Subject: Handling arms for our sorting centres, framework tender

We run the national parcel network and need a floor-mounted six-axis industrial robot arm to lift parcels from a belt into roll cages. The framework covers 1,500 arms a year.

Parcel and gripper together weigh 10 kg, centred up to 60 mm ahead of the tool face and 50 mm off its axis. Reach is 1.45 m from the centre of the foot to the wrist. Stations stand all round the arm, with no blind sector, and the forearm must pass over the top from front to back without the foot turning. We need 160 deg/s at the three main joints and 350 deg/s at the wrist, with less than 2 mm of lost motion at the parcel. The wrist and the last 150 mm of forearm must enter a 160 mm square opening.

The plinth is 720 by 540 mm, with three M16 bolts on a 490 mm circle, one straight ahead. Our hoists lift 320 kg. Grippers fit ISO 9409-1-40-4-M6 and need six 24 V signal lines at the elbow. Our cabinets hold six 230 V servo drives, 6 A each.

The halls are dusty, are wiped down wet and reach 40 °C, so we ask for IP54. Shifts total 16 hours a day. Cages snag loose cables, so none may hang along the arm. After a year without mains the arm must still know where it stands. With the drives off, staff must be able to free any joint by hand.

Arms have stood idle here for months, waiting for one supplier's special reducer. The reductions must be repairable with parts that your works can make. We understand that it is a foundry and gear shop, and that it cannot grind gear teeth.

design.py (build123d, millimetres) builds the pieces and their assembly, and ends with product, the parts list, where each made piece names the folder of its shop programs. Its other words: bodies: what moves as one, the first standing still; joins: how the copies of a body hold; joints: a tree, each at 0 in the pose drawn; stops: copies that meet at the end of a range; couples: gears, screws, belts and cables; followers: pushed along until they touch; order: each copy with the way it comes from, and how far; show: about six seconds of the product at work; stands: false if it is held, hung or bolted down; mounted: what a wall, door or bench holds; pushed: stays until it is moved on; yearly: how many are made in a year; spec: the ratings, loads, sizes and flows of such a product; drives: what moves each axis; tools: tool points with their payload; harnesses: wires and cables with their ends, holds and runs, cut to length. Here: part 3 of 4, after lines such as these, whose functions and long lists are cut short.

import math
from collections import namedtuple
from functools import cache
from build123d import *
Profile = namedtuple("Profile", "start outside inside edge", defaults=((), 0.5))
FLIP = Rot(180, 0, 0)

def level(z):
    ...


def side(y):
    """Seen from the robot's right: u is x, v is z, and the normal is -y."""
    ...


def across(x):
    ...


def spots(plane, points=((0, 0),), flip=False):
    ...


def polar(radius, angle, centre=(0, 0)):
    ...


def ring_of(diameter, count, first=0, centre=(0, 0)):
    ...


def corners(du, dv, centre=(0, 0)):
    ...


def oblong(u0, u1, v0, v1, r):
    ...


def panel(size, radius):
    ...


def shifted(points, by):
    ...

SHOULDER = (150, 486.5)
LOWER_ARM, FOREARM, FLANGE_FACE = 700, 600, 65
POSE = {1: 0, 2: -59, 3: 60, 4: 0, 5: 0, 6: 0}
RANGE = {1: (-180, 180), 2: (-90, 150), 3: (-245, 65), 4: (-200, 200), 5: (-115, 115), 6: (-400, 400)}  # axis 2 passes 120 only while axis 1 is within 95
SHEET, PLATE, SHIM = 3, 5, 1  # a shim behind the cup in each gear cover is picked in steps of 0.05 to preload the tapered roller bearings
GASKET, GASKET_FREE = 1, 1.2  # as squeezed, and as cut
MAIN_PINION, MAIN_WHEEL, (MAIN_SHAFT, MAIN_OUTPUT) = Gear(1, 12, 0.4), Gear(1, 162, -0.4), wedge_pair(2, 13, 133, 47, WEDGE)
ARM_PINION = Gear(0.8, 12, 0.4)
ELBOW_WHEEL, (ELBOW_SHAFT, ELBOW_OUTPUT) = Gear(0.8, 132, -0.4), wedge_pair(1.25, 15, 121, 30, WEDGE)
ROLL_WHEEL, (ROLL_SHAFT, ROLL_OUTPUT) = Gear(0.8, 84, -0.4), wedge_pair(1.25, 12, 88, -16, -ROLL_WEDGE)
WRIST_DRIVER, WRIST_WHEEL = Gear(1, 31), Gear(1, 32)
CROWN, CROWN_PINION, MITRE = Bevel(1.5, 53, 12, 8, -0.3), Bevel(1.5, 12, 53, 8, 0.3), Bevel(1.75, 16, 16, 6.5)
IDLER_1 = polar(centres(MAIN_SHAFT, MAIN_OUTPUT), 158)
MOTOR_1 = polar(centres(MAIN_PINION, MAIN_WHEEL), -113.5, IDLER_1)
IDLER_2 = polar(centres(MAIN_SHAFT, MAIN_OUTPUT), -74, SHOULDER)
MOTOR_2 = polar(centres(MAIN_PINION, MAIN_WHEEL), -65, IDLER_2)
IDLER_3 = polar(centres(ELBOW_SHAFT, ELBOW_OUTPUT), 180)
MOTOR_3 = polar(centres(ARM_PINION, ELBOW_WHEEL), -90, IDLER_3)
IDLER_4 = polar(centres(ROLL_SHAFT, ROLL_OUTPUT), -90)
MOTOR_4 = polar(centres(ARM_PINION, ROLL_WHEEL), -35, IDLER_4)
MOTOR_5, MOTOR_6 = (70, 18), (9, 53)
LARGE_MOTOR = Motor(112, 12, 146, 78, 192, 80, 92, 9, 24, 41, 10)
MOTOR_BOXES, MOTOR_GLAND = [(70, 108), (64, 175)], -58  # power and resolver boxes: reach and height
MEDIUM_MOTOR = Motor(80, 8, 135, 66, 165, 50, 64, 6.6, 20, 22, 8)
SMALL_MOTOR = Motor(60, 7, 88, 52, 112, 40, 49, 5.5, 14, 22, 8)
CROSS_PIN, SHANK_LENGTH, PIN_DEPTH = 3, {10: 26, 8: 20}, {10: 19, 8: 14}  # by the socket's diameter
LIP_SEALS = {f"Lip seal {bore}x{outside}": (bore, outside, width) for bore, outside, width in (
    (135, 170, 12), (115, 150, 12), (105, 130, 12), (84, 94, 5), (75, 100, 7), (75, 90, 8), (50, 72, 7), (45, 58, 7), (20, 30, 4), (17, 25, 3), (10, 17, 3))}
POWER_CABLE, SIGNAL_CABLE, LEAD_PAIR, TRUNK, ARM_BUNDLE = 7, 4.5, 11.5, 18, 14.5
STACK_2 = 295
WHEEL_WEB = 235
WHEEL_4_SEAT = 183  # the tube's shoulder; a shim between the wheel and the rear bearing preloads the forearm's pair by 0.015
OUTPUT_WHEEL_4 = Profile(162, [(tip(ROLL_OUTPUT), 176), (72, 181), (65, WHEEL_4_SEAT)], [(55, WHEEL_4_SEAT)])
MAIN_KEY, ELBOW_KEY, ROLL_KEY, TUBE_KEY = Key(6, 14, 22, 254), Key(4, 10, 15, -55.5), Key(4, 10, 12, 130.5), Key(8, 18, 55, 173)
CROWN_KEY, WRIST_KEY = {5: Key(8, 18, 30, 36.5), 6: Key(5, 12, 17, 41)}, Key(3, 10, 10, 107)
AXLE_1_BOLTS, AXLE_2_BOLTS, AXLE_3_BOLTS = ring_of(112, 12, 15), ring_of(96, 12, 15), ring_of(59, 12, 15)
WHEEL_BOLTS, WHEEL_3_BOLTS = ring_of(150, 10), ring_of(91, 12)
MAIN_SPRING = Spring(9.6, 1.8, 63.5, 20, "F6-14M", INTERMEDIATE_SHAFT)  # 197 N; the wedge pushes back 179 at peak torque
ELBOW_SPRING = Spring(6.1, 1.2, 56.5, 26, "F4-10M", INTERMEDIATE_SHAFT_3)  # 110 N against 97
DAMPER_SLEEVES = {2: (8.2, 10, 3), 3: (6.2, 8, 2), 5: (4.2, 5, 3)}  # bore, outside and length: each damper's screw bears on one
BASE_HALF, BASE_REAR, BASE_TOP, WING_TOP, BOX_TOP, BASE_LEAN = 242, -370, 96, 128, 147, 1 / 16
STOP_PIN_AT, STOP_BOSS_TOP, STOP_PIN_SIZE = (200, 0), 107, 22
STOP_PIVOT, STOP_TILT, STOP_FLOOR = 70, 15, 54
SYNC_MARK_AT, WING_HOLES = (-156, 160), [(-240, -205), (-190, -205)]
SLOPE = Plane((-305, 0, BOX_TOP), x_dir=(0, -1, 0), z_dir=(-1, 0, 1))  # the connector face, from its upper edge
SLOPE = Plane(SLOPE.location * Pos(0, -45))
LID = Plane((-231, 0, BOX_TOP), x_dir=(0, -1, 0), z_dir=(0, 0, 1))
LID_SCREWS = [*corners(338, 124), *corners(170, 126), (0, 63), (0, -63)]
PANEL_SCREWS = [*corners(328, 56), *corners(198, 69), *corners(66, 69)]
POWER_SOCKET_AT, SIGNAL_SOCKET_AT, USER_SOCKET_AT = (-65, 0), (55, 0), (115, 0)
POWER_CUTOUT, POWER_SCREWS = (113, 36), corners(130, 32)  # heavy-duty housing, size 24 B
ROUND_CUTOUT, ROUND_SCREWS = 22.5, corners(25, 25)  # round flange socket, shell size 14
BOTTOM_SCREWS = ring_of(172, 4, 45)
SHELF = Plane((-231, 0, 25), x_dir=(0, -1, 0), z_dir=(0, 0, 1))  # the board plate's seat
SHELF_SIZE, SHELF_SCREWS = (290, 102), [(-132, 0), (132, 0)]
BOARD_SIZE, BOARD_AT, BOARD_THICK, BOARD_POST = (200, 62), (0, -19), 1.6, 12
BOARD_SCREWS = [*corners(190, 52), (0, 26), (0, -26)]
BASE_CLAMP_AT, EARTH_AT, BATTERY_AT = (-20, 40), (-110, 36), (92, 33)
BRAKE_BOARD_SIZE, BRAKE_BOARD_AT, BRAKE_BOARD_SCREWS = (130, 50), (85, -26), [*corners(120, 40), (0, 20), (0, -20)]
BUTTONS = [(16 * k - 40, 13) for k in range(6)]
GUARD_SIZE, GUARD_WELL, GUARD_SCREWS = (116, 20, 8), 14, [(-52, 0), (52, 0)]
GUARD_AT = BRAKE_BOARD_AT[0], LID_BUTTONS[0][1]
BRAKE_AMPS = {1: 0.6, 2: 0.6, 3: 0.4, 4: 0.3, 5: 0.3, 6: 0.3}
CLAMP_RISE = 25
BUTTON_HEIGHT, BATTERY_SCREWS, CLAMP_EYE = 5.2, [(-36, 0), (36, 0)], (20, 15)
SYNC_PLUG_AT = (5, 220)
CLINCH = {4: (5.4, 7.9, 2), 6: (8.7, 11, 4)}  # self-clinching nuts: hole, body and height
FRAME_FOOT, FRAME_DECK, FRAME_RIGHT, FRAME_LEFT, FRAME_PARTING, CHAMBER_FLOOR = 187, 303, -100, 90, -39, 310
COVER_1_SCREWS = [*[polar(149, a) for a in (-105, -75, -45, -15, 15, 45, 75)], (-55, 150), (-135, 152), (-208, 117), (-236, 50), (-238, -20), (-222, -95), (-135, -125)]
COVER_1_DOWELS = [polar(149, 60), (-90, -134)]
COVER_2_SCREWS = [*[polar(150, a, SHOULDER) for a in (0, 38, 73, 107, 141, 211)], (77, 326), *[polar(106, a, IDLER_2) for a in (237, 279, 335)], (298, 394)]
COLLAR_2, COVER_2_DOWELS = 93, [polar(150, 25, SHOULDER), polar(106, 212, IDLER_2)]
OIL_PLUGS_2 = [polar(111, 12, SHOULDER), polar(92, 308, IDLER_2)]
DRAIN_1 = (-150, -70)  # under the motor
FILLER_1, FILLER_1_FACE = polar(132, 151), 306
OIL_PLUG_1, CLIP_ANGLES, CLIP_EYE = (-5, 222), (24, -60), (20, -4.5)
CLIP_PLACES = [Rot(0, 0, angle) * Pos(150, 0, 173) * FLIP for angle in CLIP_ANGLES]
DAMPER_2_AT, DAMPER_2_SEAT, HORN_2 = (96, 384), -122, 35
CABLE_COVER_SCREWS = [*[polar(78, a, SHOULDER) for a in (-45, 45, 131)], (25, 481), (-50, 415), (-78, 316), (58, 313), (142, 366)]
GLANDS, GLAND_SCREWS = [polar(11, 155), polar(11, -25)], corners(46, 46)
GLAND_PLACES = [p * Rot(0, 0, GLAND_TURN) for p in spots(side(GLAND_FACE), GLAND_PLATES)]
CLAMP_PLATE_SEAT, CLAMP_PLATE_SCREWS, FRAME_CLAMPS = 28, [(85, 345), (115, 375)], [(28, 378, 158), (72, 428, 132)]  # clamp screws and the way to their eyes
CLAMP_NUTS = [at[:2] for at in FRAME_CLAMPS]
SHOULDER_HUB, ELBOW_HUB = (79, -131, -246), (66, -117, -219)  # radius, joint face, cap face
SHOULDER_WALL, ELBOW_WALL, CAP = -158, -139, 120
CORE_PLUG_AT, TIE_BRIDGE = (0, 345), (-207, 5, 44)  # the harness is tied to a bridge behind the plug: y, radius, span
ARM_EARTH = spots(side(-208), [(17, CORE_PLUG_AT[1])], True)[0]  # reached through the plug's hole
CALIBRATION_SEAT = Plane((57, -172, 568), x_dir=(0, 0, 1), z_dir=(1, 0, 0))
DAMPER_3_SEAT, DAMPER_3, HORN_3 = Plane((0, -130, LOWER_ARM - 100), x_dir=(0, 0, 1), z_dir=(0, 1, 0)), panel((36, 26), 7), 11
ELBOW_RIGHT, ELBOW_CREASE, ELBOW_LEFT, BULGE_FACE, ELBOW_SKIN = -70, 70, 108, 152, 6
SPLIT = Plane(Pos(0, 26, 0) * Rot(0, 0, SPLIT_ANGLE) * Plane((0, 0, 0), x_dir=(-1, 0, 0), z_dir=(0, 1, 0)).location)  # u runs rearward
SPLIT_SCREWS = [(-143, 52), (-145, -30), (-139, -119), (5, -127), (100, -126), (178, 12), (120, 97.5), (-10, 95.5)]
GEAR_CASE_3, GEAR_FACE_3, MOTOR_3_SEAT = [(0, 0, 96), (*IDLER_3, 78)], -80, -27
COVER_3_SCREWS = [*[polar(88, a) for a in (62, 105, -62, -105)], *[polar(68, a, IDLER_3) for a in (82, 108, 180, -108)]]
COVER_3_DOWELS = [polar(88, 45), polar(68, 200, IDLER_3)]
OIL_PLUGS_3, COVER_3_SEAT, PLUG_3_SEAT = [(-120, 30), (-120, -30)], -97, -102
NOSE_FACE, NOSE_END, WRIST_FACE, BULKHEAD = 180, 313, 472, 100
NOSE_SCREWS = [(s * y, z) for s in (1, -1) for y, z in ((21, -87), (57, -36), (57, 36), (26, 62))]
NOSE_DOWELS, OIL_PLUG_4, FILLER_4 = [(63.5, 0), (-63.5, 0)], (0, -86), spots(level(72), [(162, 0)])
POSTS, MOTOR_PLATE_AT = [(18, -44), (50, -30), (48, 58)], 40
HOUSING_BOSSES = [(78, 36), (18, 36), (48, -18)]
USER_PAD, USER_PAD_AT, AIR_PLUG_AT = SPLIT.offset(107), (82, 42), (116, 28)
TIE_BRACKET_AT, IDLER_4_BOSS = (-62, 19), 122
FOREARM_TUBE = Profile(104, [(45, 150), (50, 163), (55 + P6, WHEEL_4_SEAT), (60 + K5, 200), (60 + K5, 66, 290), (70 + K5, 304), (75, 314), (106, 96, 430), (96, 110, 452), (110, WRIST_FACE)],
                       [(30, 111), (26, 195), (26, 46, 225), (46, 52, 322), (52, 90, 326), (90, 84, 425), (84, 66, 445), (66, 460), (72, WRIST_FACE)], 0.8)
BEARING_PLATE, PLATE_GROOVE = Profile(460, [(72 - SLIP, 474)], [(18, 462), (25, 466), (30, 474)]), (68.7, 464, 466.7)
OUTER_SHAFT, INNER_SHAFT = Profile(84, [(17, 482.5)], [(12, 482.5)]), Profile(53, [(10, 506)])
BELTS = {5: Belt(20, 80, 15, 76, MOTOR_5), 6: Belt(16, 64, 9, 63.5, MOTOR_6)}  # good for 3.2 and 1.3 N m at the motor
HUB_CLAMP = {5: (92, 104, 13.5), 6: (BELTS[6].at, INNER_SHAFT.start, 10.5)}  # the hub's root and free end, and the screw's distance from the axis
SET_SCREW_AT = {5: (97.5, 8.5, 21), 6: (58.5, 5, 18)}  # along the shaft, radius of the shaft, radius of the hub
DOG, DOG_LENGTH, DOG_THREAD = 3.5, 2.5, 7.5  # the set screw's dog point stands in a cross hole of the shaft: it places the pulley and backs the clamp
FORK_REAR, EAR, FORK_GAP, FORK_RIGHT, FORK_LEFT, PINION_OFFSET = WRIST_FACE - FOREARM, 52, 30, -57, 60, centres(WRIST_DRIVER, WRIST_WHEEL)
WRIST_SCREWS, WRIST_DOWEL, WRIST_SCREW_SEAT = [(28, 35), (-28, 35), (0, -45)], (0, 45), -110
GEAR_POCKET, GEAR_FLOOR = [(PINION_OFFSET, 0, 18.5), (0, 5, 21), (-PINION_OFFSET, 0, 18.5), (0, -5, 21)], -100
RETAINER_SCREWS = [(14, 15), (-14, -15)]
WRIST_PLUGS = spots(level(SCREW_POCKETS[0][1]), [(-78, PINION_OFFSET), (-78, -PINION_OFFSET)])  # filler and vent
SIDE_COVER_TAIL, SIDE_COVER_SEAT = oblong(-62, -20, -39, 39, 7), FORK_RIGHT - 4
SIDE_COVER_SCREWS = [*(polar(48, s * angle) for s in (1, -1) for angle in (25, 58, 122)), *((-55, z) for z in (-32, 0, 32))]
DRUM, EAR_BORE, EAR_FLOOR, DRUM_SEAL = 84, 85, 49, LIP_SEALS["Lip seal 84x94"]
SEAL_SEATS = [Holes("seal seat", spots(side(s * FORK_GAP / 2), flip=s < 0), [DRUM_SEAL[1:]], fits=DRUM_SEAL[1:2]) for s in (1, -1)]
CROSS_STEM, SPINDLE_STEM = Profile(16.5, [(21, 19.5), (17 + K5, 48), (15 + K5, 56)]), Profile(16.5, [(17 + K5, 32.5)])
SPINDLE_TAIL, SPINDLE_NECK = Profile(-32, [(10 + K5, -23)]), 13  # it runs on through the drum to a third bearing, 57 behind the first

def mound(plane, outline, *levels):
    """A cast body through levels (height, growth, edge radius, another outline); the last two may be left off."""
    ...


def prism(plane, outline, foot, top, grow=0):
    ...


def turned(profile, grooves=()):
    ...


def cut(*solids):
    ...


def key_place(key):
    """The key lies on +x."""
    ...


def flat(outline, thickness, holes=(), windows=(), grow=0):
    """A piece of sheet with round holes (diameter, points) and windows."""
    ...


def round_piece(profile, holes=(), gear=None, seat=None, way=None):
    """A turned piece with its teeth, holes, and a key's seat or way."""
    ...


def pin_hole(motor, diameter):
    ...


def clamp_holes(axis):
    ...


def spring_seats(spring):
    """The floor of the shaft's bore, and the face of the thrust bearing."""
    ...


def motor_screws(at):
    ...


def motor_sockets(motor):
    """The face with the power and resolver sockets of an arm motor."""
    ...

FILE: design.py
def make_cable_clamp(bundle):
    """A rubber-lined clamp whose hinged half is latched over the bundle: the screw stands on the origin, and the bundle runs along y."""
    with BuildPart() as clamp:
        add(prism(side, [(*CLAMP_EYE, bundle / 2 + 2.5)], -8, 8))
        add(prism(level, oblong(-8, CLAMP_EYE[0] + 4, -8, 8, 3), 0, 3))
        add(prism(level, oblong(CLAMP_EYE[0] - 4, CLAMP_EYE[0] + 3, -7, 7, 1), 0, CLAMP_EYE[1]))
        add(prism(side, [(*polar(bundle / 2 + 2.5, 135, CLAMP_EYE), 2)], -7, 7))  # hinge
        add(prism(side, [(*polar(bundle / 2 + reach, -25, CLAMP_EYE), 1.2) for reach in (2, 5)], -5, 5))  # latch
        cut(prism(side, [(*CLAMP_EYE, bundle / 2)], -8, 8))
        Hole(3.3)
    return clamp.part


def make_lead_clip():
    with BuildPart() as clip:
        add(prism(side, [(*CLIP_EYE, LEAD_PAIR / 2 + 2.5)], -7, 7))
        add(prism(level, oblong(-7, CLIP_EYE[0] + 1, -6.5, 6.5, 3), 0, 3))
        cut(prism(side, [(*CLIP_EYE, LEAD_PAIR / 2)], -7, 7))
        Hole(3.3)
    return clip.part


def make_power_socket():
    with BuildPart() as socket:
        add(flat(panel((140, 43), 4), 4, [(4.5, POWER_SCREWS)]))
        add(prism(level, panel((120, 43), 5), 4, 28))
        add(prism(level, panel((110, 34), 2), -10, 0))
        cut(prism(level, panel((112, 35), 2), 12, 28))
        add([prism(level, [(9 * i - 49.5, 10 * j, 1.25)], 12, 24) for i in range(12) for j in (-1, 0, 1)])
        add([prism(side, [(u, 18, 3)], v, v + 5) for u in (-45, 45) for v in (-26, 21)])  # locking pegs
    return socket.part


def make_round_socket():
    with BuildPart() as socket:
        add(flat(panel((32, 32), 3), 3, [(3.3, ROUND_SCREWS)]))
        turned(Profile(-10, [(22, 3), (24, 18)], [(0, 8), (19, 18)]))
        add([prism(level, [(*at, 0.8)], 8, 15) for at in ring_of(12, 8)])
    return socket.part


def make_battery():
    with BuildPart() as pack:
        add(flat(panel((84, 20), 4), 2, [(4.5, BATTERY_SCREWS)]))
        add(mound(level, panel((60, 34), 5), (0, 0), (35, 0, 4)))
    return pack.part


def make_button_cap():
    return round_piece(Profile(BUTTON_HEIGHT - BOARD_POST, [(4, -SHEET - 2), (7, 10, -SHEET), (9, 0), (12, 2), (12, 8, 4)], edge=0))


# ---------------------------------------------------------------- Links in the pose
ALONG_X, ALONG_Y = Plane.YZ.location, Rot(-90, 0, 0)
BASE = Rot(0, 0, -90)
FRAME = BASE * Rot(0, 0, POSE[1])
LOWER = FRAME * Pos(SHOULDER[0], 0, SHOULDER[1]) * Rot(0, POSE[2], 0)
UPPER = LOWER * Pos(0, 0, LOWER_ARM) * Rot(0, POSE[3], 0)
TUBE = UPPER * Rot(POSE[4], 0, 0)
WRIST = TUBE * Pos(FOREARM, 0, 0)
TILT = WRIST * Rot(0, POSE[5], 0)
TOOL = TILT * Rot(POSE[6], 0, 0)
PLACES, BODIES, JOINS, JOINTS, COUPLES = {}, {"base": []}, [], [], []


def point(place, *at):
    return [round(v, 4) for v in (place * Pos(*at)).position]


def way(place, *direction):
    return [round(v, 7) for v in (place * Pos(*direction)).position - place.position]


def up(place, height):
    return place * Pos(0, 0, height)


def copies(piece, body, places, into=None, by="press"):
    """Books copies of a piece on a body, each joined to the copy named, and gives their names."""
    known = PLACES.setdefault(piece, [])
    names = [f"{piece}-{len(known) + k + 1}" for k in range(len(places))]
    known += places
    BODIES.setdefault(body, []).extend(names)
    JOINS.extend([name, into, by] for name in names if into)
    return names


def step(names, place, travel):
    """A step of the assembly: along the place's z, or along several moves in its axes."""
    if isinstance(travel, list):
        return {"put": names, "path": [way(place, *move) for move in travel]}
    return {"put": names, "from": way(place, 0, 0, math.copysign(1, travel)), "travel": abs(travel)} if travel else {"put": names}


def put(piece, body, places, travel=0, into=None, by="press"):
    places = places if isinstance(places, list) else [places]
    return step(copies(piece, body, places, into, by), places[0], travel)


def screws(piece, body, link, plane, points, flip=False, travel=60):
    return put(piece, body, [link * at for at in spots(plane, points, flip)], travel)


def clinch_nuts(size, body, sheet, points, into, beneath=True):
    return put(f"Clinch nut M{size}", body, [sheet * at for at in spots(level(0 if beneath else SHEET), points, beneath)], 20, into)


def stretched_on(ring, body, place, groove):
    _, start, end = groove
    return {"put": copies(ring, body, [up(place, (start + end) / 2)]), "in_place": "opened"}


def group(name, steps, place, travel):
    return [{"group": name, "steps": steps}, step(["@" + name], place, travel)]


def bearing(size, place, travel, housing, shaft):
    """Housing and shaft are (body, copy)."""
    return step(copies(f"Outer ring {size}", housing[0], [place], housing[1]) + copies(f"Inner ring {size}", shaft[0], [place], shaft[1]), place, travel)


def cup(size, place, travel, housing):
    """A roller bearing comes apart, and each ring is fitted by itself."""
    return put(f"Outer ring {size}", housing[0], place, travel, housing[1])


def cone(size, place, travel, shaft):
    return put(f"Inner ring {size}", shaft[0], place, travel, shaft[1])


def thrust_bearing(spring, idler, travel, housing, shaft):
    place = up(idler, spring_seats(spring)[1])
    return step(copies(f"Housing washer {spring.thrust}", housing[0], [place], housing[1]) + copies(f"Shaft washer {spring.thrust}", shaft[0], [place]), place, travel)


def hinge(name, on, moves, place, **more):
    JOINTS.append({"name": name, "type": "hinge", "on": on, "moves": moves, "at": point(place, 0, 0, 0), "axis": way(place, 0, 0, 1), **more})


def meshed(driver, driver_teeth, place, teeth, contact=None):
    """The place of a gear, turned so that its teeth fall between those of the driver."""
    contact = Pos(contact or (driver.position + place.position) / 2)
    here, there = ((p.inverse() * contact).position for p in (driver, place))
    same = math.copysign(1, Vector(way(driver, -here.Y, here.X, 0)).dot(Vector(way(place, -there.Y, there.X, 0))))
    return place * Rot(0, 0, math.degrees(math.atan2(there.Y, there.X) - same * math.atan2(here.Y, here.X) * driver_teeth / teeth) + 180 / teeth)


def couple(follows, drive, ratio, *between):
    COUPLES.append({"follows": follows, "drive": drive, "ratio": ratio, "between": list(between)})


def last(piece):
    return f"{piece}-{len(PLACES[piece])}"


def following(piece):
    return f"{piece}-{len(PLACES.get(piece, [])) + 1}"


def key_in(key, body, place, shaft, travel=20):
    return put(f"Key {key.width}x{key.length}", body, place * key_place(key), travel, shaft)


def motor_unit(axis, size, body, place, shaft):
    """A servo motor comes whole: stator, brake, resolver and rotor."""
    parts = [name for part in ("stator", "brake", "resolver") for name in copies(f"{size} motor {part}", body, [place])]
    return {"put": parts + copies(f"{size} motor rotor", f"rotor {axis}", [shaft])}


def cross_pin(axis, size, shaft):
    motor = {"Large": LARGE_MOTOR, "Medium": MEDIUM_MOTOR, "Small": SMALL_MOTOR}[size]
    length = min(motor.shaft, 20)
    return put(f"Spring pin {CROSS_PIN}x{length}", f"rotor {axis}", up(shaft * pin_hole(motor, length).places[0], -length), 25, last(f"{size} motor rotor"))


def geared_motor(axis, size, body, place, idler, pinion, gears, wheel, travel):
    shaft = meshed(idler, gears[1].teeth, place, gears[0].teeth)
    steps = [motor_unit(axis, size, body, place, shaft), put(pinion, f"rotor {axis}", shaft, -40, last(f"{size} motor rotor")), cross_pin(axis, size, shaft)]
    hinge(f"rotor {axis}", body, f"rotor {axis}", Location(place.position, idler.orientation))
    couple(f"rotor {axis}", f"intermediate {axis}", -gears[1].teeth / gears[0].teeth, last(pinion), last(wheel))
    return group(f"motor {axis}", steps, place, travel)


def intermediate(axis, suffix, place, key, travel):
    """An intermediate shaft with its wheel."""
    body, shaft = f"intermediate {axis}", following("Intermediate shaft" + suffix)
    return [put("Intermediate shaft" + suffix, body, place), key_in(key, body, place, shaft), put("Intermediate wheel" + suffix, body, place, travel, shaft)]


def sprung_intermediate(axis, suffix, place, key, spring, size, rings, axle):
    """It slides in its two roller bearings. Its wheel lies between the output wheel and a cone, so it is laid against the axle from the side."""
    body, shaft, (low, high) = f"intermediate {axis}", following("Intermediate shaft" + suffix), rings
    steps = [*intermediate(axis, suffix, place, key, 60), cone(size, up(place, low), -30, (body, shaft)), cone(size, up(place, high), 30, (body, shaft)),
             put("Backlash spring" + suffix, body, up(place, spring_seats(spring)[0]), 60)]
    return group(body, steps, Pos(), [tuple(place.position - axle.position)])


for number, (on, moves, place) in enumerate([("base", "frame", up(BASE, 220)), ("frame", "lower arm", up(LOWER * ALONG_Y, -60)), ("lower arm", "upper arm", up(UPPER * ALONG_Y, -70)),
                                             ("upper arm", "forearm", up(UPPER * ALONG_X, 245)), ("forearm", "tilt", WRIST * ALONG_Y), ("tilt", "flange", up(TILT * ALONG_X, 25))], 1):
    hinge(f"axis {number}", on, moves, place, range=[end - POSE[number] for end in RANGE[number]])


# ---------------------------------------------------------------- Order of assembly
def main_gearbox(axis, link, axle, idler, motor, size, seal, shim, bearing_at, cover_steps):
    """Axes 1 and 2 are built alike: both shafts go into the frame together, and the cover closes it."""
    cover, shaft = f"Gear cover {axis}", (f"intermediate {axis}", following("Intermediate shaft"))
    journal, in_frame, in_cover = (link, f"Axle {axis}-1"), ("frame", "Frame-1"), ("frame", cover + "-1")
    idler = meshed(axle, MAIN_OUTPUT.teeth, idler, MAIN_SHAFT.teeth)
    gears = [put(f"Axle {axis}", link, axle), put("Output wheel", link, axle, 110), screws("Screw M8x20", link, axle, level(WHEEL_WEB), WHEEL_BOLTS, travel=100),
             cone("32922", up(axle, 268), 60, journal), cone(size, up(axle, bearing_at), -80, journal),
             *sprung_intermediate(axis, "", idler, MAIN_KEY, MAIN_SPRING, "NU204", (173, 264), axle)]
    dowels, cover_screws = cover_steps
    steps = [put("Lip seal 105x130", "frame", up(axle, 307) * FLIP, 130, "Frame-1"),
             cup("32922", up(axle, 268), -120, in_frame),
             thrust_bearing(MAIN_SPRING, idler, -110, in_frame, shaft), cup("NU204", up(idler, 264), -100, in_frame),
             *group(f"gears {axis}", gears, axle, -130),
             dowels,
             *group(cover.lower(), [put(cover, "frame", FRAME), put(seal, "frame", up(axle, bearing_at - SHIM - LIP_SEALS[seal][2]), 60, cover + "-1"),
                                    put(shim, "frame", up(axle, bearing_at - SHIM), 50), cup(size, up(axle, bearing_at), 50, in_cover), cup("NU204", up(idler, 173), 50, in_cover)], axle, -80),
             cover_screws,
             put("O-ring 80x3", "frame", up(motor, -1.2), 20),
             *geared_motor(axis, "Large", "frame", motor, idler, "Motor pinion", (MAIN_PINION, MAIN_WHEEL), "Intermediate wheel", 200),
             screws("Screw M8x25", "frame", motor, level(LARGE_MOTOR.plate), corners(LARGE_MOTOR.pitch, LARGE_MOTOR.pitch), travel=220)]
    hinge(shaft[0], "frame", shaft[0], up(idler, 226))
    couple(shaft[0], f"axis {axis}", MAIN_OUTPUT.teeth / MAIN_SHAFT.teeth * (1 if link == "base" else -1), shaft[1], last("Output wheel"))
    return steps


MOTOR_PLACES = {1: FRAME * Pos(*MOTOR_1, FRAME_DECK) * Rot(0, 0, 90),
                2: FRAME * Pos(MOTOR_2[0], FRAME_DECK - STACK_2, MOTOR_2[1]) * ALONG_Y * Rot(0, 0, -90),
                3: UPPER * Pos(MOTOR_3[0], MOTOR_3_SEAT, MOTOR_3[1]) * ALONG_Y * Rot(0, 0, -90),
                4: UPPER * spots(across(BULKHEAD), [MOTOR_4], True)[0],
                5: UPPER * spots(across(MOTOR_PLATE_AT), [MOTOR_5], True)[0] * Rot(0, 0, 90),
                6: UPPER * spots(across(MOTOR_PLATE_AT), [MOTOR_6], True)[0]}
CLIPS = [FRAME * place for place in CLIP_PLACES]
CLAMPS = [BASE * spots(SHELF.offset(SHEET + CLAMP_RISE), [BASE_CLAMP_AT])[0],
          *(FRAME * spots(side(CLAMP_PLATE_SEAT + SHEET), [(u, v)], True)[0] * Rot(0, 0, -turn) for u, v, turn in FRAME_CLAMPS),
          UPPER * spots(side(MOTOR_3_SEAT + CLAMP_RISE), [TIE_BRACKET_AT], True)[0] * Rot(0, 0, 90)]


def gear_unit():
    cover_1 = [put("Dowel 8x18", "frame", [FRAME * at for at in spots(level(FRAME_FOOT + 10), COVER_1_DOWELS, True)], 30, "Frame-1"),
               screws("Screw M8x25", "frame", FRAME, level(179), COVER_1_SCREWS, True)]
    cover_2 = [put("Dowel 8x18", "frame", [FRAME * at for at in spots(side(FRAME_RIGHT + 10), COVER_2_DOWELS)], 30, "Frame-1"),
               screws("Screw M10x30", "frame", FRAME, side(-110), COVER_2_SCREWS)]
    plates, carrier = [FRAME * at for at in GLAND_PLACES], FRAME * side(CLAMP_PLATE_SEAT + SHEET).location
    return [put("Frame", "frame", FRAME),
            *main_gearbox(1, "base", BASE, FRAME * Pos(*IDLER_1), MOTOR_PLACES[1], "32928", "Lip seal 135x170", "Preload shim", 155, cover_1),
            *main_gearbox(2, "lower arm", up(LOWER * ALONG_Y, -STACK_2), FRAME * Pos(IDLER_2[0], -STACK_2, IDLER_2[1]) * ALONG_Y, MOTOR_PLACES[2],
                          "32924", "Lip seal 115x150", "Preload shim 2", 183, cover_2),
            put("V-ring 140", "base", up(BASE, 132), -30, "Axle 1-1"),
            screws("Oil plug M16", "frame", FRAME, side(-114), OIL_PLUGS_2),
            screws("Black plug M16", "frame", FRAME, side(170), [OIL_PLUG_1], True),
            screws("Oil plug M12", "frame", FRAME, level(175), [DRAIN_1], True),
            screws("Vent plug", "frame", FRAME, level(FILLER_1_FACE), [FILLER_1]),
            screws("Damper 2", "frame", FRAME, side(DAMPER_2_SEAT), [DAMPER_2_AT]),
            screws("Damper sleeve 2", "frame", FRAME, side(DAMPER_2_SEAT - HORN_2), [DAMPER_2_AT]),
            screws("Screw M8x16", "frame", FRAME, side(DAMPER_2_SEAT - HORN_2 - DAMPER_SLEEVES[2][2]), [DAMPER_2_AT]),
            put("Dowel 6x14", "frame", FRAME * Pos(*SYNC_MARK_AT, 158), -20, "Gear cover 1-1"),
            put("Lead clip", "frame", CLIPS, 30), put("Button screw M6x12", "frame", [up(at, 3) for at in CLIPS], 40),
            put("Gland plate", "frame", plates, 40),
            put("Screw M5x12", "frame", [plate * Pos(*at, PLATE) for plate in plates for at in GLAND_SCREWS], 40),
            put("Power gland", "frame", [plate * Pos(*GLANDS[0], PLATE) for plate in plates], 40),
            put("Signal gland", "frame", [plate * Pos(*GLANDS[1], PLATE) for plate in plates], 40),
            *group("clamp plate", [put("Clamp plate", "frame", carrier), clinch_nuts(6, "frame", carrier, CLAMP_NUTS, "Clamp plate-1", False)], carrier, -80),
            screws("Button screw M6x12", "frame", FRAME, side(CLAMP_PLATE_SEAT + SHEET), CLAMP_PLATE_SCREWS, True, 80),
            put("Trunk clamp", "frame", CLAMPS[1], 80), put("Arm clamp", "frame", CLAMPS[2], 80),
            put("Button screw M6x12", "frame", [up(at, 3) for at in CLAMPS[1:3]], 80)]


def raised_clamp(piece, body, place):
    return [put("Clamp post", body, place, 40), put(piece, body, place, 40), put("Screw M6x40", body, up(place, 3), 60)]


def round_socket(body, place):
    return [put("Round socket", body, place, 40), screws("Screw M3x8", body, place, level(3), ROUND_SCREWS)]


def pedestal():
    shelf, board, face = BASE * SHELF.location, BASE * SHELF.location * Pos(*BOARD_AT), up(BASE * SLOPE.location, GASKET + SHEET)
    electronics = [put("Board plate", "base", shelf),
                   clinch_nuts(6, "base", shelf, [EARTH_AT], "Board plate-1", False), clinch_nuts(6, "base", shelf, [BASE_CLAMP_AT], "Board plate-1"),
                   clinch_nuts(4, "base", shelf, shifted(BATTERY_SCREWS, BATTERY_AT), "Board plate-1"),
                   put("Standoff", "base", [board * Pos(*at) for at in BOARD_SCREWS], -20, "Board plate-1"),
                   put("Measurement board", "base", up(board, BOARD_POST), 30),
                   screws("Screw M3x8", "base", board, level(BOARD_POST + BOARD_THICK), BOARD_SCREWS),
                   screws("Battery", "base", shelf, level(SHEET), [BATTERY_AT]),
                   screws("Screw M4x10", "base", shelf, level(SHEET + 2), shifted(BATTERY_SCREWS, BATTERY_AT)),
                   *raised_clamp("Trunk clamp", "base", CLAMPS[0]),
                   screws("Earth screw", "base", shelf, level(SHEET + CLINCH[6][2] + 0.8), [EARTH_AT])]
    pivot = BASE * Pos(*STOP_PIN_AT, STOP_PIVOT) * ALONG_X
    hinge("stop pin", "base", "stop pin", pivot, range=[-STOP_TILT, STOP_TILT], holds_by=["Spring pin 8x40-1", "Stop pin-1"])
    return [put("Base", "base", BASE),
            put("Stop pin", "stop pin", BASE * Pos(*STOP_PIN_AT), 60),
            put("Spring pin 8x40", "base", up(pivot, -20), 50, "Base-1"),
            screws("Black plug M16", "base", BASE, level(BASE_TOP + 2), [SYNC_PLUG_AT]),
            *group("electronics", electronics, shelf, 130),
            screws("Button screw M6x12", "base", shelf, level(SHEET), SHELF_SCREWS, travel=130),
            put("Connector gasket", "base", BASE * SLOPE.location, 30),
            *group("connector plate", [put("Connector plate", "base", up(face, -SHEET)), clinch_nuts(4, "base", up(face, -SHEET), shifted(POWER_SCREWS, POWER_SOCKET_AT), "Connector plate-1")], face, 30),
            screws("Button screw M6x12", "base", face, level(0), PANEL_SCREWS),
            screws("Power socket", "base", face, level(0), [POWER_SOCKET_AT]),
            screws("Screw M4x10", "base", face, level(4), shifted(POWER_SCREWS, POWER_SOCKET_AT)),
            *round_socket("base", face * Pos(*SIGNAL_SOCKET_AT)), *round_socket("base", face * Pos(*USER_SOCKET_AT)),
            *group("gear unit", gear_unit(), BASE, 80),
            screws("Screw M10x40", "base", BASE, level(100), AXLE_1_BOLTS, True, 150)]


def elbow_gearbox():
    axle, motor = up(LOWER, LOWER_ARM) * ALONG_Y, MOTOR_PLACES[3]
    idler = meshed(axle, ELBOW_OUTPUT.teeth, UPPER * Pos(IDLER_3[0], 0, IDLER_3[1]) * ALONG_Y, ELBOW_SHAFT.teeth)
    journal, shaft, housing, cover = ("lower arm", "Axle 3-1"), ("intermediate 3", "Intermediate shaft 3-1"), ("upper arm", "Arm housing-1"), ("upper arm", "Gear cover 3-1")
    hinge(shaft[0], "upper arm", shaft[0], up(idler, -70))
    couple(shaft[0], "axis 3", ELBOW_OUTPUT.teeth / ELBOW_SHAFT.teeth, shaft[1], "Output wheel 3-1")
    gears = [put("Axle 3", "lower arm", axle), put("Output wheel 3", "lower arm", axle, 70), screws("Screw M6x10", "lower arm", axle, level(-71), WHEEL_3_BOLTS),
             cone("32911", up(axle, -49), 40, journal), cone("32916", up(axle, -104), -50, journal),
             *sprung_intermediate(3, " 3", idler, ELBOW_KEY, ELBOW_SPRING, "NA4901", (-106, -49), axle)]
    return [put("Lip seal 50x72", "upper arm", up(axle, -24) * FLIP, 70, housing[1]),
            cup("32911", up(axle, -49), -60, housing),
            thrust_bearing(ELBOW_SPRING, idler, -60, housing, shaft), cup("NA4901", up(idler, -49), -60, housing),
            *group("gears 3", gears, axle, -70),
            put("Dowel 6x14", "upper arm", [UPPER * at for at in spots(side(GEAR_FACE_3 + 8), COVER_3_DOWELS)], 30, housing[1]),
            *group("gear cover 3", [put("Gear cover 3", "upper arm", UPPER), put("Lip seal 75x100", "upper arm", up(axle, -112), 50, cover[1]),
                                    put("Preload shim 3", "upper arm", up(axle, -104 - SHIM), 40), cup("32916", up(axle, -104), 40, cover), cup("NA4901", up(idler, -106), 40, cover)], axle, -60),
            screws("Screw M6x30", "upper arm", UPPER, side(COVER_3_SEAT), COVER_3_SCREWS),
            screws("Oil plug M12", "upper arm", UPPER, side(PLUG_3_SEAT), OIL_PLUGS_3),
            put("O-ring 50x2", "upper arm", up(motor, -0.8), 60),
            *geared_motor(3, "Medium", "upper arm", motor, idler, "Arm motor pinion", (ARM_PINION, ELBOW_WHEEL), "Intermediate wheel 3", 150),
            screws("Screw M6x20", "upper arm", motor, level(MEDIUM_MOTOR.plate), corners(MEDIUM_MOTOR.pitch, MEDIUM_MOTOR.pitch), travel=190)]


def roll_gearbox():
    tube, motor = TUBE * ALONG_X, MOTOR_PLACES[4]
    idler = meshed(tube, ROLL_OUTPUT.teeth, UPPER * ALONG_X * Pos(*IDLER_4), ROLL_SHAFT.teeth)
    journal, shaft, housing, nose = ("forearm", "Forearm tube-1"), ("intermediate 4", "Intermediate shaft 4-1"), ("upper arm", "Arm housing-1"), ("upper arm", "Nose-1")
    hinge(shaft[0], "upper arm", shaft[0], up(idler, 150))
    couple(shaft[0], "axis 4", -ROLL_OUTPUT.teeth / ROLL_SHAFT.teeth, shaft[1], "Output wheel 4-1")
    forearm = [put("Nose", "upper arm", UPPER),
               bearing("71814", up(tube, 294), 40, nose, journal),
               put("Lip seal 75x90", "upper arm", up(tube, NOSE_END) * FLIP, -30, nose[1]),
               put("Shim ring 18", "upper arm", up(idler, 186), -30), bearing("6900", up(idler, NOSE_FACE), -30, nose, shaft),
               put("Forearm tube", "forearm", tube, 220),
               bearing("71812", up(tube, 184), -100, nose, journal), put("Shim ring 60", "forearm", up(tube, WHEEL_4_SEAT), -100),
               key_in(TUBE_KEY, "forearm", tube, journal[1], [(0, 0, 5), (-40, 0, 0)]),
               put("Output wheel 4", "forearm", tube, -90, journal[1]),
               put("Lock nut", "forearm", up(tube, OUTPUT_WHEEL_4.start) * FLIP, 70)]
    return [put("Lip seal 45x58", "upper arm", up(tube, 112), 80, housing[1]),
            put("Shim ring 18", "upper arm", up(idler, 116), 80), bearing("6900", up(idler, 117), 80, housing, shaft),
            *group("intermediate 4", intermediate(4, " 4", idler, ROLL_KEY, -40), UPPER, [(6.5, 0, 0), (0, 0, 45), (70, 0, 0)]),
            put("Dowel 6x14", "upper arm", [UPPER * at for at in spots(across(NOSE_FACE - 8), NOSE_DOWELS)], 30, housing[1]),
            *group("forearm", forearm, tube, 90),
            screws("Screw M8x30", "upper arm", UPPER, across(194), NOSE_SCREWS),
            screws("Oil plug M12", "upper arm", UPPER, across(198), [OIL_PLUG_4], travel=20), put("Oil plug M12", "upper arm", UPPER * FILLER_4[0], 30),
            put("O-ring 40x2", "upper arm", up(motor, -0.9), [(0, 0, 30), (90, 0, 0)]),
            *geared_motor(4, "Small", "upper arm", motor, idler, "Arm motor pinion", (ARM_PINION, ROLL_WHEEL), "Intermediate wheel 4", [(0, 0, 38), (90, 0, 0)]),
            screws("Screw M5x16", "upper arm", motor, level(SMALL_MOTOR.plate), motor_screws((0, 0)), travel=130)]


def wrist():
    """The wrist's steps, and the places of the two drive gears that mesh with it."""
    drum, fork, tilt, flange = TILT * ALONG_Y, ("forearm", "Wrist fork-1"), ("tilt", "Tilt housing-1"), ("flange", "Spindle-1")
    reach, height = CROWN.module * CROWN.teeth / 2, PINION_OFFSET + CROWN_PINION.module * CROWN_PINION.teeth / 2
    left, right = (WRIST * Pos(0, y, 0) * ALONG_X * FLIP for y in (PINION_OFFSET, -PINION_OFFSET))
    pinion_5 = meshed(up(drum, PINION_OFFSET), CROWN.teeth, left, CROWN_PINION.teeth, point(WRIST, -reach, height, 0))
    drivers = meshed(pinion_5, WRIST_WHEEL.teeth, TUBE * ALONG_X, WRIST_DRIVER.teeth)
    pinion_6 = meshed(drivers, WRIST_DRIVER.teeth, right, WRIST_WHEEL.teeth)
    cross = meshed(pinion_6, CROWN_PINION.teeth, drum * FLIP, CROWN.teeth, point(WRIST, -reach, -height, 0))
    spindle = meshed(cross, MITRE.teeth, TILT * ALONG_X, MITRE.teeth, point(TILT, 14, -14, 0))
    hinge("cross shaft", "tilt", "cross shaft", up(drum, -25))
    couple("cross shaft", "axis 6", 1, "Cross shaft-1", "Spindle-1")
    couple("pinion 5", "axis 5", CROWN.teeth / CROWN_PINION.teeth, "Bevel pinion-1", "Crown wheel-1")
    couple("pinion 6", "cross shaft", -CROWN.teeth / CROWN_PINION.teeth, "Bevel pinion-2", "Crown wheel 6-1")
    in_drum = [put("Tilt housing", "tilt", drum),
               key_in(CROWN_KEY[5], "tilt", drum, tilt[1]), put("Crown wheel", "tilt", up(drum, PINION_OFFSET), 40, tilt[1]),
               bearing("71903", up(spindle, 17), -70, tilt, flange),
               *group("spindle", [put("Spindle", "flange", spindle), put("Shim ring 17", "flange", up(spindle, SPINDLE_STEM.start), 30)], spindle, -80),
               put("Spindle spacer", "flange", spindle, 30),
               bearing("71903", up(spindle, 26), 30, tilt, flange),
               bearing("6200", up(spindle, SPINDLE_TAIL.start), -30, tilt, flange),
               put("Lip seal 20x30", "tilt", up(spindle, 37) * FLIP, -20, tilt[1]),
               put("Drum cap", "tilt", up(spindle, -37) * FLIP, 20, tilt[1]),
               put("Cross shaft", "cross shaft", cross, 40),
               put("Shim ring 17", "cross shaft", up(cross, 19.5), 50),
               bearing("6003", up(cross, 20), 40, tilt, ("cross shaft", "Cross shaft-1")),
               put("Shim ring 17", "cross shaft", up(cross, 30), 40),  # it sets the crown wheel of axis 6 into mesh
               key_in(CROWN_KEY[6], "cross shaft", cross, "Cross shaft-1"),
               put("Shim ring 17", "tilt", up(drum, 48.5), 20),  # and this one that of axis 5
               put("Shim ring 45", "tilt", up(drum, -22), -50)]
    open_ear, pinions = WRIST * Plane.XZ.location, {}
    steps = [put("Wrist fork", "forearm", WRIST),
             *(put("Lip seal 84x94", "forearm", WRIST * seat.places[0] * FLIP, [(0, 0, -10), (110, 0, 0)], fork[1]) for seat in SEAL_SEATS),
             screws("Damper 5", "forearm", WRIST, across(-EAR), [(0, 0)], travel=120),
             screws("Damper sleeve 5", "forearm", WRIST, across(-EAR), [(0, 0)], travel=120),
             screws("Screw M4x10", "forearm", WRIST, across(3 - EAR), [(0, 0)], travel=120),
             bearing("71903", up(drum, EAR_FLOOR), -120, fork, tilt),
             *group("drum", in_drum, drum, -120),
             *group("bearing carrier", [put("Bearing carrier", "forearm", open_ear, into=fork[1]), bearing("71809", up(open_ear, 22), -20, ("forearm", "Bearing carrier-1"), tilt)], open_ear, 50)]
    for axis, pinion in ((5, pinion_5), (6, pinion_6)):
        shaft = f"pinion {axis}", following("Bevel pinion")
        hinge(shaft[0], "forearm", shaft[0], up(pinion, 75) * FLIP)
        hinge(f"shaft {axis}", "forearm", f"shaft {axis}", up(TUBE * ALONG_X, 300))
        couple(f"shaft {axis}", shaft[0], -WRIST_WHEEL.teeth / WRIST_DRIVER.teeth, f"Drive gear {axis}-1", f"Wrist wheel {axis}-1")
        pinions[axis] = group(shaft[0], [put("Bevel pinion", shaft[0], pinion), put("Shim ring 10", shaft[0], up(pinion, 49.5), 90),
                                         bearing("6000", up(pinion, 50), 90, fork, shaft), put("Pinion spacer", shaft[0], pinion, 80),
                                         bearing("6000", up(pinion, 92), 40, fork, shaft), put("Shim ring 10", shaft[0], up(pinion, 100), 40),
                                         key_in(WRIST_KEY, shaft[0], pinion, shaft[1])], pinion, -40)
        pinions[axis].append(put(f"Wrist wheel {axis}", shaft[0], pinion, 40, shaft[1]))
    # The wheels are pressed on at the bench, over the retainer, while each pinion stands on its toe; the pair then slides into the fork as one.
    retainer = WRIST * across(GEAR_FLOOR - SHEET).location
    steps += [bearing("6900", WRIST * across(GEAR_FLOOR).location, -40, fork, ("shaft 6", "Inner shaft-1")),
              *group("pinions", [put("Bearing retainer", "forearm", retainer), *pinions[5], *pinions[6]], retainer, -110),
              screws("Button screw M4x10", "forearm", WRIST, across(GEAR_FLOOR - SHEET), RETAINER_SCREWS, True),
              put("Crown wheel 6", "cross shaft", up(cross, PINION_OFFSET), 40, "Cross shaft-1"),
              put("Shim ring 15", "cross shaft", up(cross, 48.5), 20),  # picked last, to take up the cross shaft's end play
              *group("side cover", [put("Side cover", "forearm", WRIST), bearing("6902", up(cross, EAR_FLOOR), -20, ("forearm", "Side cover-1"), ("cross shaft", "Cross shaft-1"))], open_ear, 30),
              screws("Screw M4x10", "forearm", WRIST, side(SIDE_COVER_SEAT), SIDE_COVER_SCREWS),
              put("Wrist plug", "forearm", [up(WRIST * at, -0.5) for at in WRIST_PLUGS], 50),
              put("Tool flange", "flange", TOOL * ALONG_X, 40, "Spindle-1"),
              put("Screw M8x35", "flange", up(TOOL * ALONG_X, 50), 60)]  # to 20 N m: it clamps the bearings' inner rings
    return steps, drivers


def wrist_drive():
    hand, drivers = wrist()
    tube, outer = TUBE * ALONG_X, ("shaft 5", "Outer shaft-1")
    steps = [bearing("6903", up(tube, FOREARM_TUBE.start), [(0, 0, -15), (120, 0, 0)], ("forearm", "Forearm tube-1"), outer),
             *group("bearing plate", [put("Bearing plate", "forearm", tube), stretched_on("O-ring 68x2", "forearm", tube, PLATE_GROOVE), put("Lip seal 17x25", "forearm", up(tube, 462), 30, "Bearing plate-1"),
                                      bearing("6903", up(tube, 466), 30, ("forearm", "Bearing plate-1"), outer)], tube, 30),
             *group("outer shaft", [put("Outer shaft", "shaft 5", tube), put("Drive gear 5", "shaft 5", drivers, 30, outer[1]),
                                    put("Lip seal 10x17", "shaft 5", up(tube, OUTER_SHAFT.outside[0][1]), 20, "Drive gear 5-1")], tube, 400),
             *group("pulley 5", [put("Shaft pulley 5", "shaft 5", tube, into=outer[1], by="clamp"),
                                 bearing("6900", up(tube, BELTS[5].at), -20, ("shaft 5", "Shaft pulley 5-1"), ("shaft 6", "Inner shaft-1"))],
                    tube, [(0, 0, -22), (120, 0, 0)]),
             put("Shaft pulley 6", "shaft 6", tube, [(0, 0, -1), (120, 0, 0)], "Inner shaft-1", "clamp"),
             *group("inner shaft", [put("Inner shaft", "shaft 6", tube), put("Drive gear 6", "shaft 6", drivers, 30, "Inner shaft-1")], tube, 440),
             *(put("Set screw", f"shaft {axis}", tube * spots(across(shaft + DOG_THREAD), [(0, height)])[0], 90) for axis, (height, shaft, _) in SET_SCREW_AT.items()),
             *(put("Screw M5x20", f"shaft {axis}", tube * clamp_holes(axis)[0].places[0], 90) for axis in HUB_CLAMP),
             put("Dowel 6x14", "forearm", tube * Pos(*WRIST_DOWEL, WRIST_FACE - 8), 30, "Forearm tube-1"),
             *group("wrist", hand, tube, 60),
             put("Screw M8x30", "forearm", [WRIST * at for at in spots(across(WRIST_SCREW_SEAT), WRIST_SCREWS[:2])], [(0, 0, 31), (0, 40, 0)]),
             put("Screw M8x30", "forearm", [WRIST * at for at in spots(across(WRIST_SCREW_SEAT), WRIST_SCREWS[2:])], [(0, 0, 31), (0, -40, 0)])]
    plate = UPPER * across(MOTOR_PLATE_AT).location
    motors = [put("Motor plate", "upper arm", plate)]
    for axis, at in ((5, MOTOR_5), (6, MOTOR_6)):
        shaft = plate * Pos(*at) * FLIP
        motors += [step(motor_unit(axis, "Small", "upper arm", MOTOR_PLACES[axis], shaft)["put"], plate, -30),
                   screws("Screw M5x20", "upper arm", plate, level(-SMALL_MOTOR.plate), motor_screws(at), True, 130),
                   screws("Nut M5", "upper arm", plate, level(PLATE), motor_screws(at), travel=20),
                   put(f"Motor pulley {axis}", f"rotor {axis}", UPPER * ALONG_X * Pos(*at), 40, last("Small motor rotor")), cross_pin(axis, "Small", shaft)]
        hinge(f"rotor {axis}", "upper arm", f"rotor {axis}", plate * Pos(*at))
        COUPLES.append({"follows": f"rotor {axis}", "drive": f"shaft {axis}", "between": [f"Motor pulley {axis}-1", f"Shaft pulley {axis}-1"], "belt": f"Belt {axis}-1"})
    motors.append(put("Motor post", "upper arm", [UPPER * ALONG_X * Pos(*at) for at in POSTS], 60))
    return steps + [*group("wrist motors", motors, plate, [(0, 0, -1), (150, 0, 0)]),
                    screws("Screw M6x70", "upper arm", plate, level(0), POSTS, True, 72),
                    *({"put": copies(f"Belt {axis}", "upper arm", [UPPER * across(belt.at + 0.5).location]), "in_place": "threaded"} for axis, belt in BELTS.items())]


def arm_system():
    upper = [put("Arm housing", "upper arm", UPPER), *roll_gearbox(),
             *raised_clamp("Arm clamp", "upper arm", CLAMPS[3]),
             *wrist_drive(), *elbow_gearbox()]
    stop, seat = LOWER * DAMPER_3_SEAT.location, LOWER * CALIBRATION_SEAT.location
    return [put("Lower arm", "lower arm", LOWER),
            put("Damper 3", "lower arm", stop, 30), put("Calibration cover", "lower arm", seat, 30),
            *(put(piece, "lower arm", up(foot, height), 30) for foot in (up(stop, HORN_3), seat) for piece, height in (("Damper sleeve 3", 0), ("Button screw M6x12", DAMPER_SLEEVES[3][2]))),
            put("Earth screw", "lower arm", up(LOWER * ARM_EARTH, 0.8), 90),
            put("V-ring 150", "lower arm", up(LOWER * ALONG_Y, -137), 30, "Lower arm-1"),
            put("V-ring 120", "lower arm", up(up(LOWER, LOWER_ARM) * ALONG_Y, -123), 30, "Lower arm-1"),
            *group("upper arm", upper, LOWER * ALONG_Y, 60),
            screws("Screw M8x30", "lower arm", up(LOWER, LOWER_ARM), side(ELBOW_WALL), AXLE_3_BOLTS, travel=120)]

def covers():
    lid = up(BASE * LID.location, GASKET)
    board = lid * Pos(*BRAKE_BOARD_AT, SHEET) * Rot(0, 0, 180)
    buttons = [put("Base cover", "base", lid),
               put("Standoff", "base", [board * Pos(*at) * FLIP for at in BRAKE_BOARD_SCREWS], -20, "Base cover-1"),
               put("Button cap", "base", [board * Pos(*at) for at in BUTTONS], 20, "Base cover-1"),
               screws("Button guard", "base", lid, level(SHEET), [GUARD_AT]),
               screws("Screw M4x12", "base", lid, level(SHEET + GUARD_SIZE[2]), shifted(GUARD_SCREWS, GUARD_AT)),
               put("Brake board", "base", up(board, -BOARD_POST - BOARD_THICK), -30),
               screws("Screw M3x8", "base", board, level(-BOARD_POST - BOARD_THICK), BRAKE_BOARD_SCREWS, True)]
    hood = [put("Housing cover", "upper arm", UPPER), *round_socket("upper arm", UPPER * spots(USER_PAD, [USER_PAD_AT])[0]),
            screws("Blanking screw", "upper arm", UPPER, side(ELBOW_LEFT + 3), HOUSING_BOSSES, True),
            screws("Oil plug M12", "upper arm", UPPER, USER_PAD, [AIR_PLUG_AT])]
    return [put("Housing gasket", "upper arm", UPPER * SPLIT.location, [(-68, 0, 188)]),
            *group("housing cover", hood, UPPER * ALONG_Y, 200),
            screws("Screw M6x20", "upper arm", UPPER, SPLIT.offset(9), SPLIT_SCREWS, travel=150),
            put("Cable cover gasket", "frame", FRAME * side(FRAME_LEFT + GASKET).location, -40),
            step(copies("Cable cover", "frame", [FRAME]), FRAME * ALONG_Y, 40),
            screws("Screw M6x20", "frame", FRAME, side(99), CABLE_COVER_SCREWS, True),
            put("Arm cap", "lower arm", [LOWER * side(SHOULDER_HUB[2]).location, up(LOWER, LOWER_ARM) * side(ELBOW_HUB[2]).location], 30, "Lower arm-1"),
            put("Core plug", "lower arm", LOWER * spots(side(-143), [CORE_PLUG_AT], True)[0], 30, "Lower arm-1"),
            put("Bottom plate", "base", up(BASE, 7) * FLIP, 30),
            screws("Button screw M6x12", "base", BASE, level(7 - SHEET), BOTTOM_SCREWS, True)], [
        put("Base gasket", "base", up(lid, -GASKET), 30), *group("base cover", buttons, lid, 60), screws("Button screw M6x12", "base", lid, level(SHEET), LID_SCREWS)]


ORDER = pedestal()
CLOSING, LIDDING = covers()
ORDER[-3:-3] = LIDDING  # after the trunk and before the gear unit; for service the cover comes off with axis 1 turned aside
ORDER += [*group("arm system", arm_system(), LOWER * ALONG_Y, -60),
          put("Shoulder washer", "lower arm", LOWER * side(SHOULDER_WALL).location, 100),
          screws("Screw M10x40", "lower arm", LOWER, side(SHOULDER_WALL - SHEET), AXLE_2_BOLTS, travel=140),
          *CLOSING]


# ---------------------------------------------------------------- Wiring
# The cabinet, with the six drivers, the brake contactor and the stop circuit that cuts them, is left out. It feeds:
#   Power socket: 3 x 230 V to each motor (MOTOR_AMPS) with its earth; RELEASE, 24 V 2.5 A, which lifts all brakes through
#     the brake board's diodes; +24V_BRAKE, 24 V 2.5 A, which its six buttons switch to one brake each.
#     In a power cut the battery unit beside the cabinet keeps up +24V_BRAKE.
#     A suppressor across each coil lets it swing to -43 V, so that the brake closes in about 20 ms.
#   Signal socket: +24V, 0.3 A, and RS-422 to the measurement board, which excites the six resolvers at 8 kHz and takes sine and
#     cosine of each at one instant, in every period. With the cabinet off it wakes 20 times a second to count turns: 0.25 mA from the battery, 20 months.
#     Each resolver cable's screen runs through pin 7 of its plugs to the board, which earths it through two screws to the board plate.
#   User socket: eight lines, 50 V 0.5 A, straight through to the socket on the arm housing.
# The cabinet fuses each 24 V rail, and its drivers hold peaks of 2.2 times MOTOR_AMPS to a second.
# One trunk twists in the hollow axles 1, 2 and 3. Motors 1 and 2 plug into it inside the frame, motors 3 to 6 in the arm housing.
# Its cables, none over 4.5 across, lie loose in their braid, and are clamped so that they are untwisted in the middle of each axis's range.
MOTOR_AMPS = {1: 5.5, 2: 5.5, 3: 3.2, 4: 2, 5: 2, 6: 2}
WINDING_COLOURS = ("red", "yellow", "green", "black", "blue", "white")
FRAME_PLUGS = {(1, "power"): (-46, -48, 383), (1, "resolver"): (-23, -48, 392), (2, "power"): (-32, -24, 354), (2, "resolver"): (6, -32, 366)}


def spot(place, at, direction, word="out", **more):
    return {"at": point(place, *at), word: way(place, *direction), **more}


def run(start, end, length, link=BASE, *points, **more):
    return {"via": [start, length, *(point(link, *p) for p in points), end], **more}


def clamped(copy, place, eye=CLAMP_EYE):
    return spot(place, (eye[0], 0, eye[1]), (0, 1, 0), "along", by=copy)


def socket_rear(copy, panel, kind, **more):
    name, number = copy.split("-")
    return spot(PLACES[name][int(number) - 1], (0, 0, -10), (0, 0, -1), on=panel, drawn=copy, by=kind, fitted_in_place=True, **more)


def power_lines(axis):
    """Net, colour and amps of a motor plug's pins 1 to 6."""
    phases = [(f"M{axis}_{phase}", colour, MOTOR_AMPS[axis]) for phase, colour in zip("UVW", ("brown", "black", "grey"))]
    return [*phases, ("PE", "green-yellow", 0), (f"BRAKE{axis}", "orange", BRAKE_AMPS[axis]), ("GND", "blue", BRAKE_AMPS[axis])]


def resolver_cores(axis, pins=range(1, 8)):
    """Three pairs, and the screen's drain wire."""
    nets = (f"EXC{1 + (axis > 3)}", f"X{axis}", f"Y{axis}", "GND", "VREF", "VREF", "SCREEN")
    return [[net, str(pin), str(k), colour, 0.02] for k, (net, pin, colour) in enumerate(zip(nets, pins, (*WINDING_COLOURS, "grey")), 1)]


def frame_plug(axis, kind, out, **more):
    return spot(FRAME, FRAME_PLUGS[axis, kind], (0, out, 0), by="Mini-Fit 2x3" if kind == "power" else "Micro-Fit 2x4", body="frame", keyed=f"coded for axis {axis}", **more)


def motor_leads(axis, holds, together, ways):
    """The two leads of motor 1 or 2 run outside, side by side from the first hold to the second, to their glands in the frame."""
    first, second = holds
    ends, runs = {}, [run(first, second, together[0], FRAME, *together[1:], cover="ties")]
    for kind, piece, (reach, height), gland, (*outside, inside) in zip(("power", "resolver"), ("Power", "Signal"), MOTOR_BOXES, GLANDS, ways):
        lead, grip, plug = f"{kind} {axis}", f"{kind} gland {axis}", f"{kind} plug"
        ends[lead] = spot(MOTOR_PLACES[axis], (reach, MOTOR_GLAND, height), (0, -1, 0), on=f"Large motor stator-{axis}", by="lead")
        ends[plug] = frame_plug(axis, kind, -1, mates=f"Trunk.{lead}", fitted_in_place=True)
        holds[grip] = spot(FRAME * GLAND_PLACES[axis - 1], (*gland, PLATE + 6), (0, 0, 1), "along", by=f"{piece} gland-{axis}")
        runs += [run(*between, length, FRAME, *points) for between, (length, *points) in zip([(lead, first), (second, grip)], outside)]
        runs.append(run(grip, plug, inside))
    power = [[net, str(k), str(k), colour, amps] for k, (net, colour, amps) in enumerate(power_lines(axis), 1)]
    return {"name": f"Motor {axis}", "after": last("Screw M10x40"), "ends": ends, "holds": holds, "runs": runs,
            "cables": [{"kind": "6x0.75 cable", "d": POWER_CABLE, "from": f"power {axis}", "to": "power plug", "cores": power},
                       {"kind": "3x2x0.14 screened cable", "d": SIGNAL_CABLE, "from": f"resolver {axis}", "to": "resolver plug", "cores": resolver_cores(axis)}]}


def trunk():
    ends = {"supply": socket_rear("Power socket-1", "Connector plate-1", "heavy-duty 36", amps=16),
            "user in": socket_rear("Round socket-2", "Connector plate-1", "M23 8"), "user out": socket_rear("Round socket-3", "Housing cover-1", "M23 8"),
            "earth": spot(BASE * SHELF.location, (*EARTH_AT, SHEET + CLINCH[6][2]), (0, -1, 0), on="Clinch nut M6-1", by="ring M6", row=[0, 0, 1]),
            "arm earth": spot(LOWER, ARM_EARTH.position, (0, 0, 1), on="Lower arm-1", by="ring M6", row=way(LOWER, 0, 1, 0)),
            "release": {"board": "Brake board-1", "ref": "J1"}, "brakes": {"board": "Brake board-1", "ref": "J2", "keyed": "grey housing and label"},
            "axes 1-3": {"board": "Measurement board-1", "ref": "J3"}, "axes 4-6": {"board": "Measurement board-1", "ref": "J4"}}
    wires = [["PE", "supply.25", "earth.1", "1.5 mm2 green-yellow"], ["PE", "supply.26", "arm earth.1", "AWG18 flex green-yellow"],
             *([net, f"supply.{30 + k}", f"release.{k}", f"AWG20 {colour}", 2.5] for k, (net, colour) in enumerate((("+24V_BRAKE", "red"), ("RELEASE", "orange"), ("GND", "blue")), 1))]
    cables = [{"kind": "8x0.14 robot cable", "d": 4.5, "from": "user in", "to": "user out",
               "cores": [[f"USER{k}", str(k), str(k), colour, 0.5] for k, colour in enumerate((*WINDING_COLOURS, "brown", "grey"), 1)]}]
    for axis in MOTOR_AMPS:
        for kind, u, plug in (("power", -9, "Micro-Fit 2x3"), ("resolver", 9, "Micro-Fit 2x4")):
            if axis < 3:
                ends[f"{kind} {axis}"] = frame_plug(axis, kind, 1, mates=f"Motor {axis}.{kind} plug")
                continue
            motor, copy = (MEDIUM_MOTOR, "Medium motor stator-1") if axis == 3 else (SMALL_MOTOR, f"Small motor stator-{axis - 3}")
            face = MOTOR_PLACES[axis] * motor_sockets(motor)
            ends[f"{kind} {axis}"] = spot(face, (u, 0, 0), (0, 0, 1), on=copy, by=plug, row=way(face, 1, 0, 0), keyed=f"coded for axis {axis}")
        sources = [*(f"supply.{4 * axis - 3 + k}" for k in range(4)), f"brakes.{axis}", f"brakes.{axis + 6}"]
        for k, (source, (net, colour, amps)) in enumerate(zip(sources, power_lines(axis)), 1):
            wires.append([net, source, f"power {axis}.{k}", f"AWG{24 if k > 4 else 18 if axis < 3 else 20} flex {colour}", amps])
        (source, row), n = ("axes 1-3", 11) if axis < 4 else ("axes 4-6", 12), (axis - 1) % 3
        pins = [*(3 * n + k + second for second in (0, row) for k in (1, 2, 3)), (10, 11, row + 10)[n]]
        cables.append({"kind": "3x2x0.08 screened robot cable", "d": 3.5, "from": source, "to": f"resolver {axis}", "cores": resolver_cores(axis, pins)})
    holds = {"base": clamped("Trunk clamp-1", CLAMPS[0]), "frame": clamped("Trunk clamp-2", CLAMPS[1]), "shoulder": clamped("Arm clamp-1", CLAMPS[2]), "elbow": clamped("Arm clamp-2", CLAMPS[3]),
             "arm": spot(LOWER, (CORE_PLUG_AT[0], sum(TIE_BRIDGE[:2]) + ARM_BUNDLE / 2 + 0.6, CORE_PLUG_AT[1]), (0, 0, 1), "along", tie="Lower arm-1")}
    runs = [run("supply", "base", 180, BASE, (-300, 35, 82), (-250, 4, 70)), run("supply", "earth", 180, BASE, (-295, 100, 60), (-245, 110, 38)),
            run("supply", "release", 280, BASE, (-305, 40, 98), (-290, -60, 108), (-268, -128, 98)), run("brakes", "base", 135, BASE, (-262, -28, 88), (-250, -4, 64)),
            run("axes 1-3", "base", 145, BASE, (-241, 58, 86), (-236, 18, 78)), run("axes 4-6", "base", 160, BASE, (-267, 55, 92), (-250, 12, 84)),
            run("user in", "base", 220, BASE, (-300, -90, 84), (-270, -25, 70)),
            run("base", "frame", 525, BASE, (-120, 0, 50), (-50, 0, 52), (-4, 0, 110), (0, 0, 200), (0, 15, 305), cover="braid"),
            run("frame", "shoulder", 80),
            *(run("frame", f"{kind} {axis}", length, FRAME, (14, 28, 424), ((x + 5) / 2, 6, (z + 425) / 2)) for ((axis, kind), (x, _, z)), length in zip(FRAME_PLUGS.items(), (160, 140, 155, 135))),
            run("shoulder", "arm", 695, LOWER, (-12, 25, 2), (0, -30, -5), (0, -140, -5), (0, -190, 45), (0, -192, 170), cover="braid"),
            run("arm", "arm earth", 75, LOWER, (2, -195, 375), (10, -198, 390), (17, -205, 378)),
            run("arm", "elbow", 558, up(LOWER, LOWER_ARM), (0, -178, -200), (0, -176, -50), (0, -130, 0), (0, -35, 0), cover="braid"),
            *(run("elbow", f"{kind} {axis}", length, UPPER, *points) for axis, lengths, points in (
                (3, (125, 170), [(-105, 8, 12), (-112, 22, 34)]), (4, (200, 220), [(-100, 30, 0), (-60, 34, -4), (-38, 32, -40)]),
                (5, (150, 150), [(-120, 25, 12), (-120, 62, 18)]), (6, (135, 130), [(-115, 12, 12), (-115, 10, 44)])) for kind, length in zip(("power", "resolver"), lengths)),
            run("elbow", "user out", 190, UPPER, (-135, 20, 10), (-135, 60, 35), (-105, 70, 45))]
    # The trunk is plugged and clamped in the open base; the rest is drawn through the axles once the arm stands.
    for name in (ends | holds).keys() - {"supply", "user in", "earth", "axes 1-3", "axes 4-6", "release", "brakes", "base"}:
        (ends | holds)[name]["after"] = last("Screw M10x40")
    return {"name": "Trunk", "after": "Round socket-2", "ends": ends, "holds": holds, "runs": runs, "wires": wires, "cables": cables}


HARNESSES = [
    {"name": "Serial link", "after": "Round socket-2", "runs": [run("socket", "board", 100, BASE, (-295, -62, 90), cover="twisted")],
     "ends": {"socket": socket_rear("Round socket-1", "Connector plate-1", "M23 8"), "board": {"board": "Measurement board-1", "ref": "J1"}},
     "wires": [[net, f"socket.{k}", f"board.{k}", f"AWG24 {colour}", 0.3] for k, (net, colour) in enumerate(zip(("+24V", "SDI", "SDO", "GND", "SDI_N", "SDO_N"), WINDING_COLOURS), 1)]},
    {"name": "Battery lead", "after": "@electronics", "runs": [run("pack", "backup", 45, BASE, (-226, -92, 62))],
     "ends": {"pack": spot(PLACES["Battery"][0], (18, -17, 27), (0, -1, 0), on="Battery-1", by="lead"), "backup": {"board": "Measurement board-1", "ref": "J2"}},
     "wires": [["BAT", "pack.1", "backup.1", "AWG24 red", 0.05], ["GND", "pack.2", "backup.2", "AWG24 black", 0.05]]},
    trunk(),
    motor_leads(1, {"tie 1": spot(FRAME, (-82, -50, 418), (0, -1, -0.2), "along"), "tie 2": spot(FRAME, (-92, -112, 400), (0, -1, -0.3), "along")}, (66,),
                [((116, (-84, 15, 416)), (136, (-92, -140, 392), (-68, -162, 386)), 58), ((134, (-80, 5, 462)), (160, (-92, -148, 386), (-58, -176, 380)), 61)]),
    motor_leads(2, {f"clip {n}": clamped(f"Lead clip-{n}", place, CLIP_EYE) for n, place in enumerate(CLIPS, 1)}, (255, *((*polar(177, angle), 182) for angle in (-5, -22, -40))),
                [((210, (140, 120, 305), (138, 118, 215)), (235, (40, -176, 205), (-4, -176, 290)), 90),
                 ((225, (138, 170, 300), (134, 128, 215)), (222, (46, -176, 215), (18, -174, 290)), 86)])]


def placed(name, piece):
    return [place * piece for place in PLACES[name]]
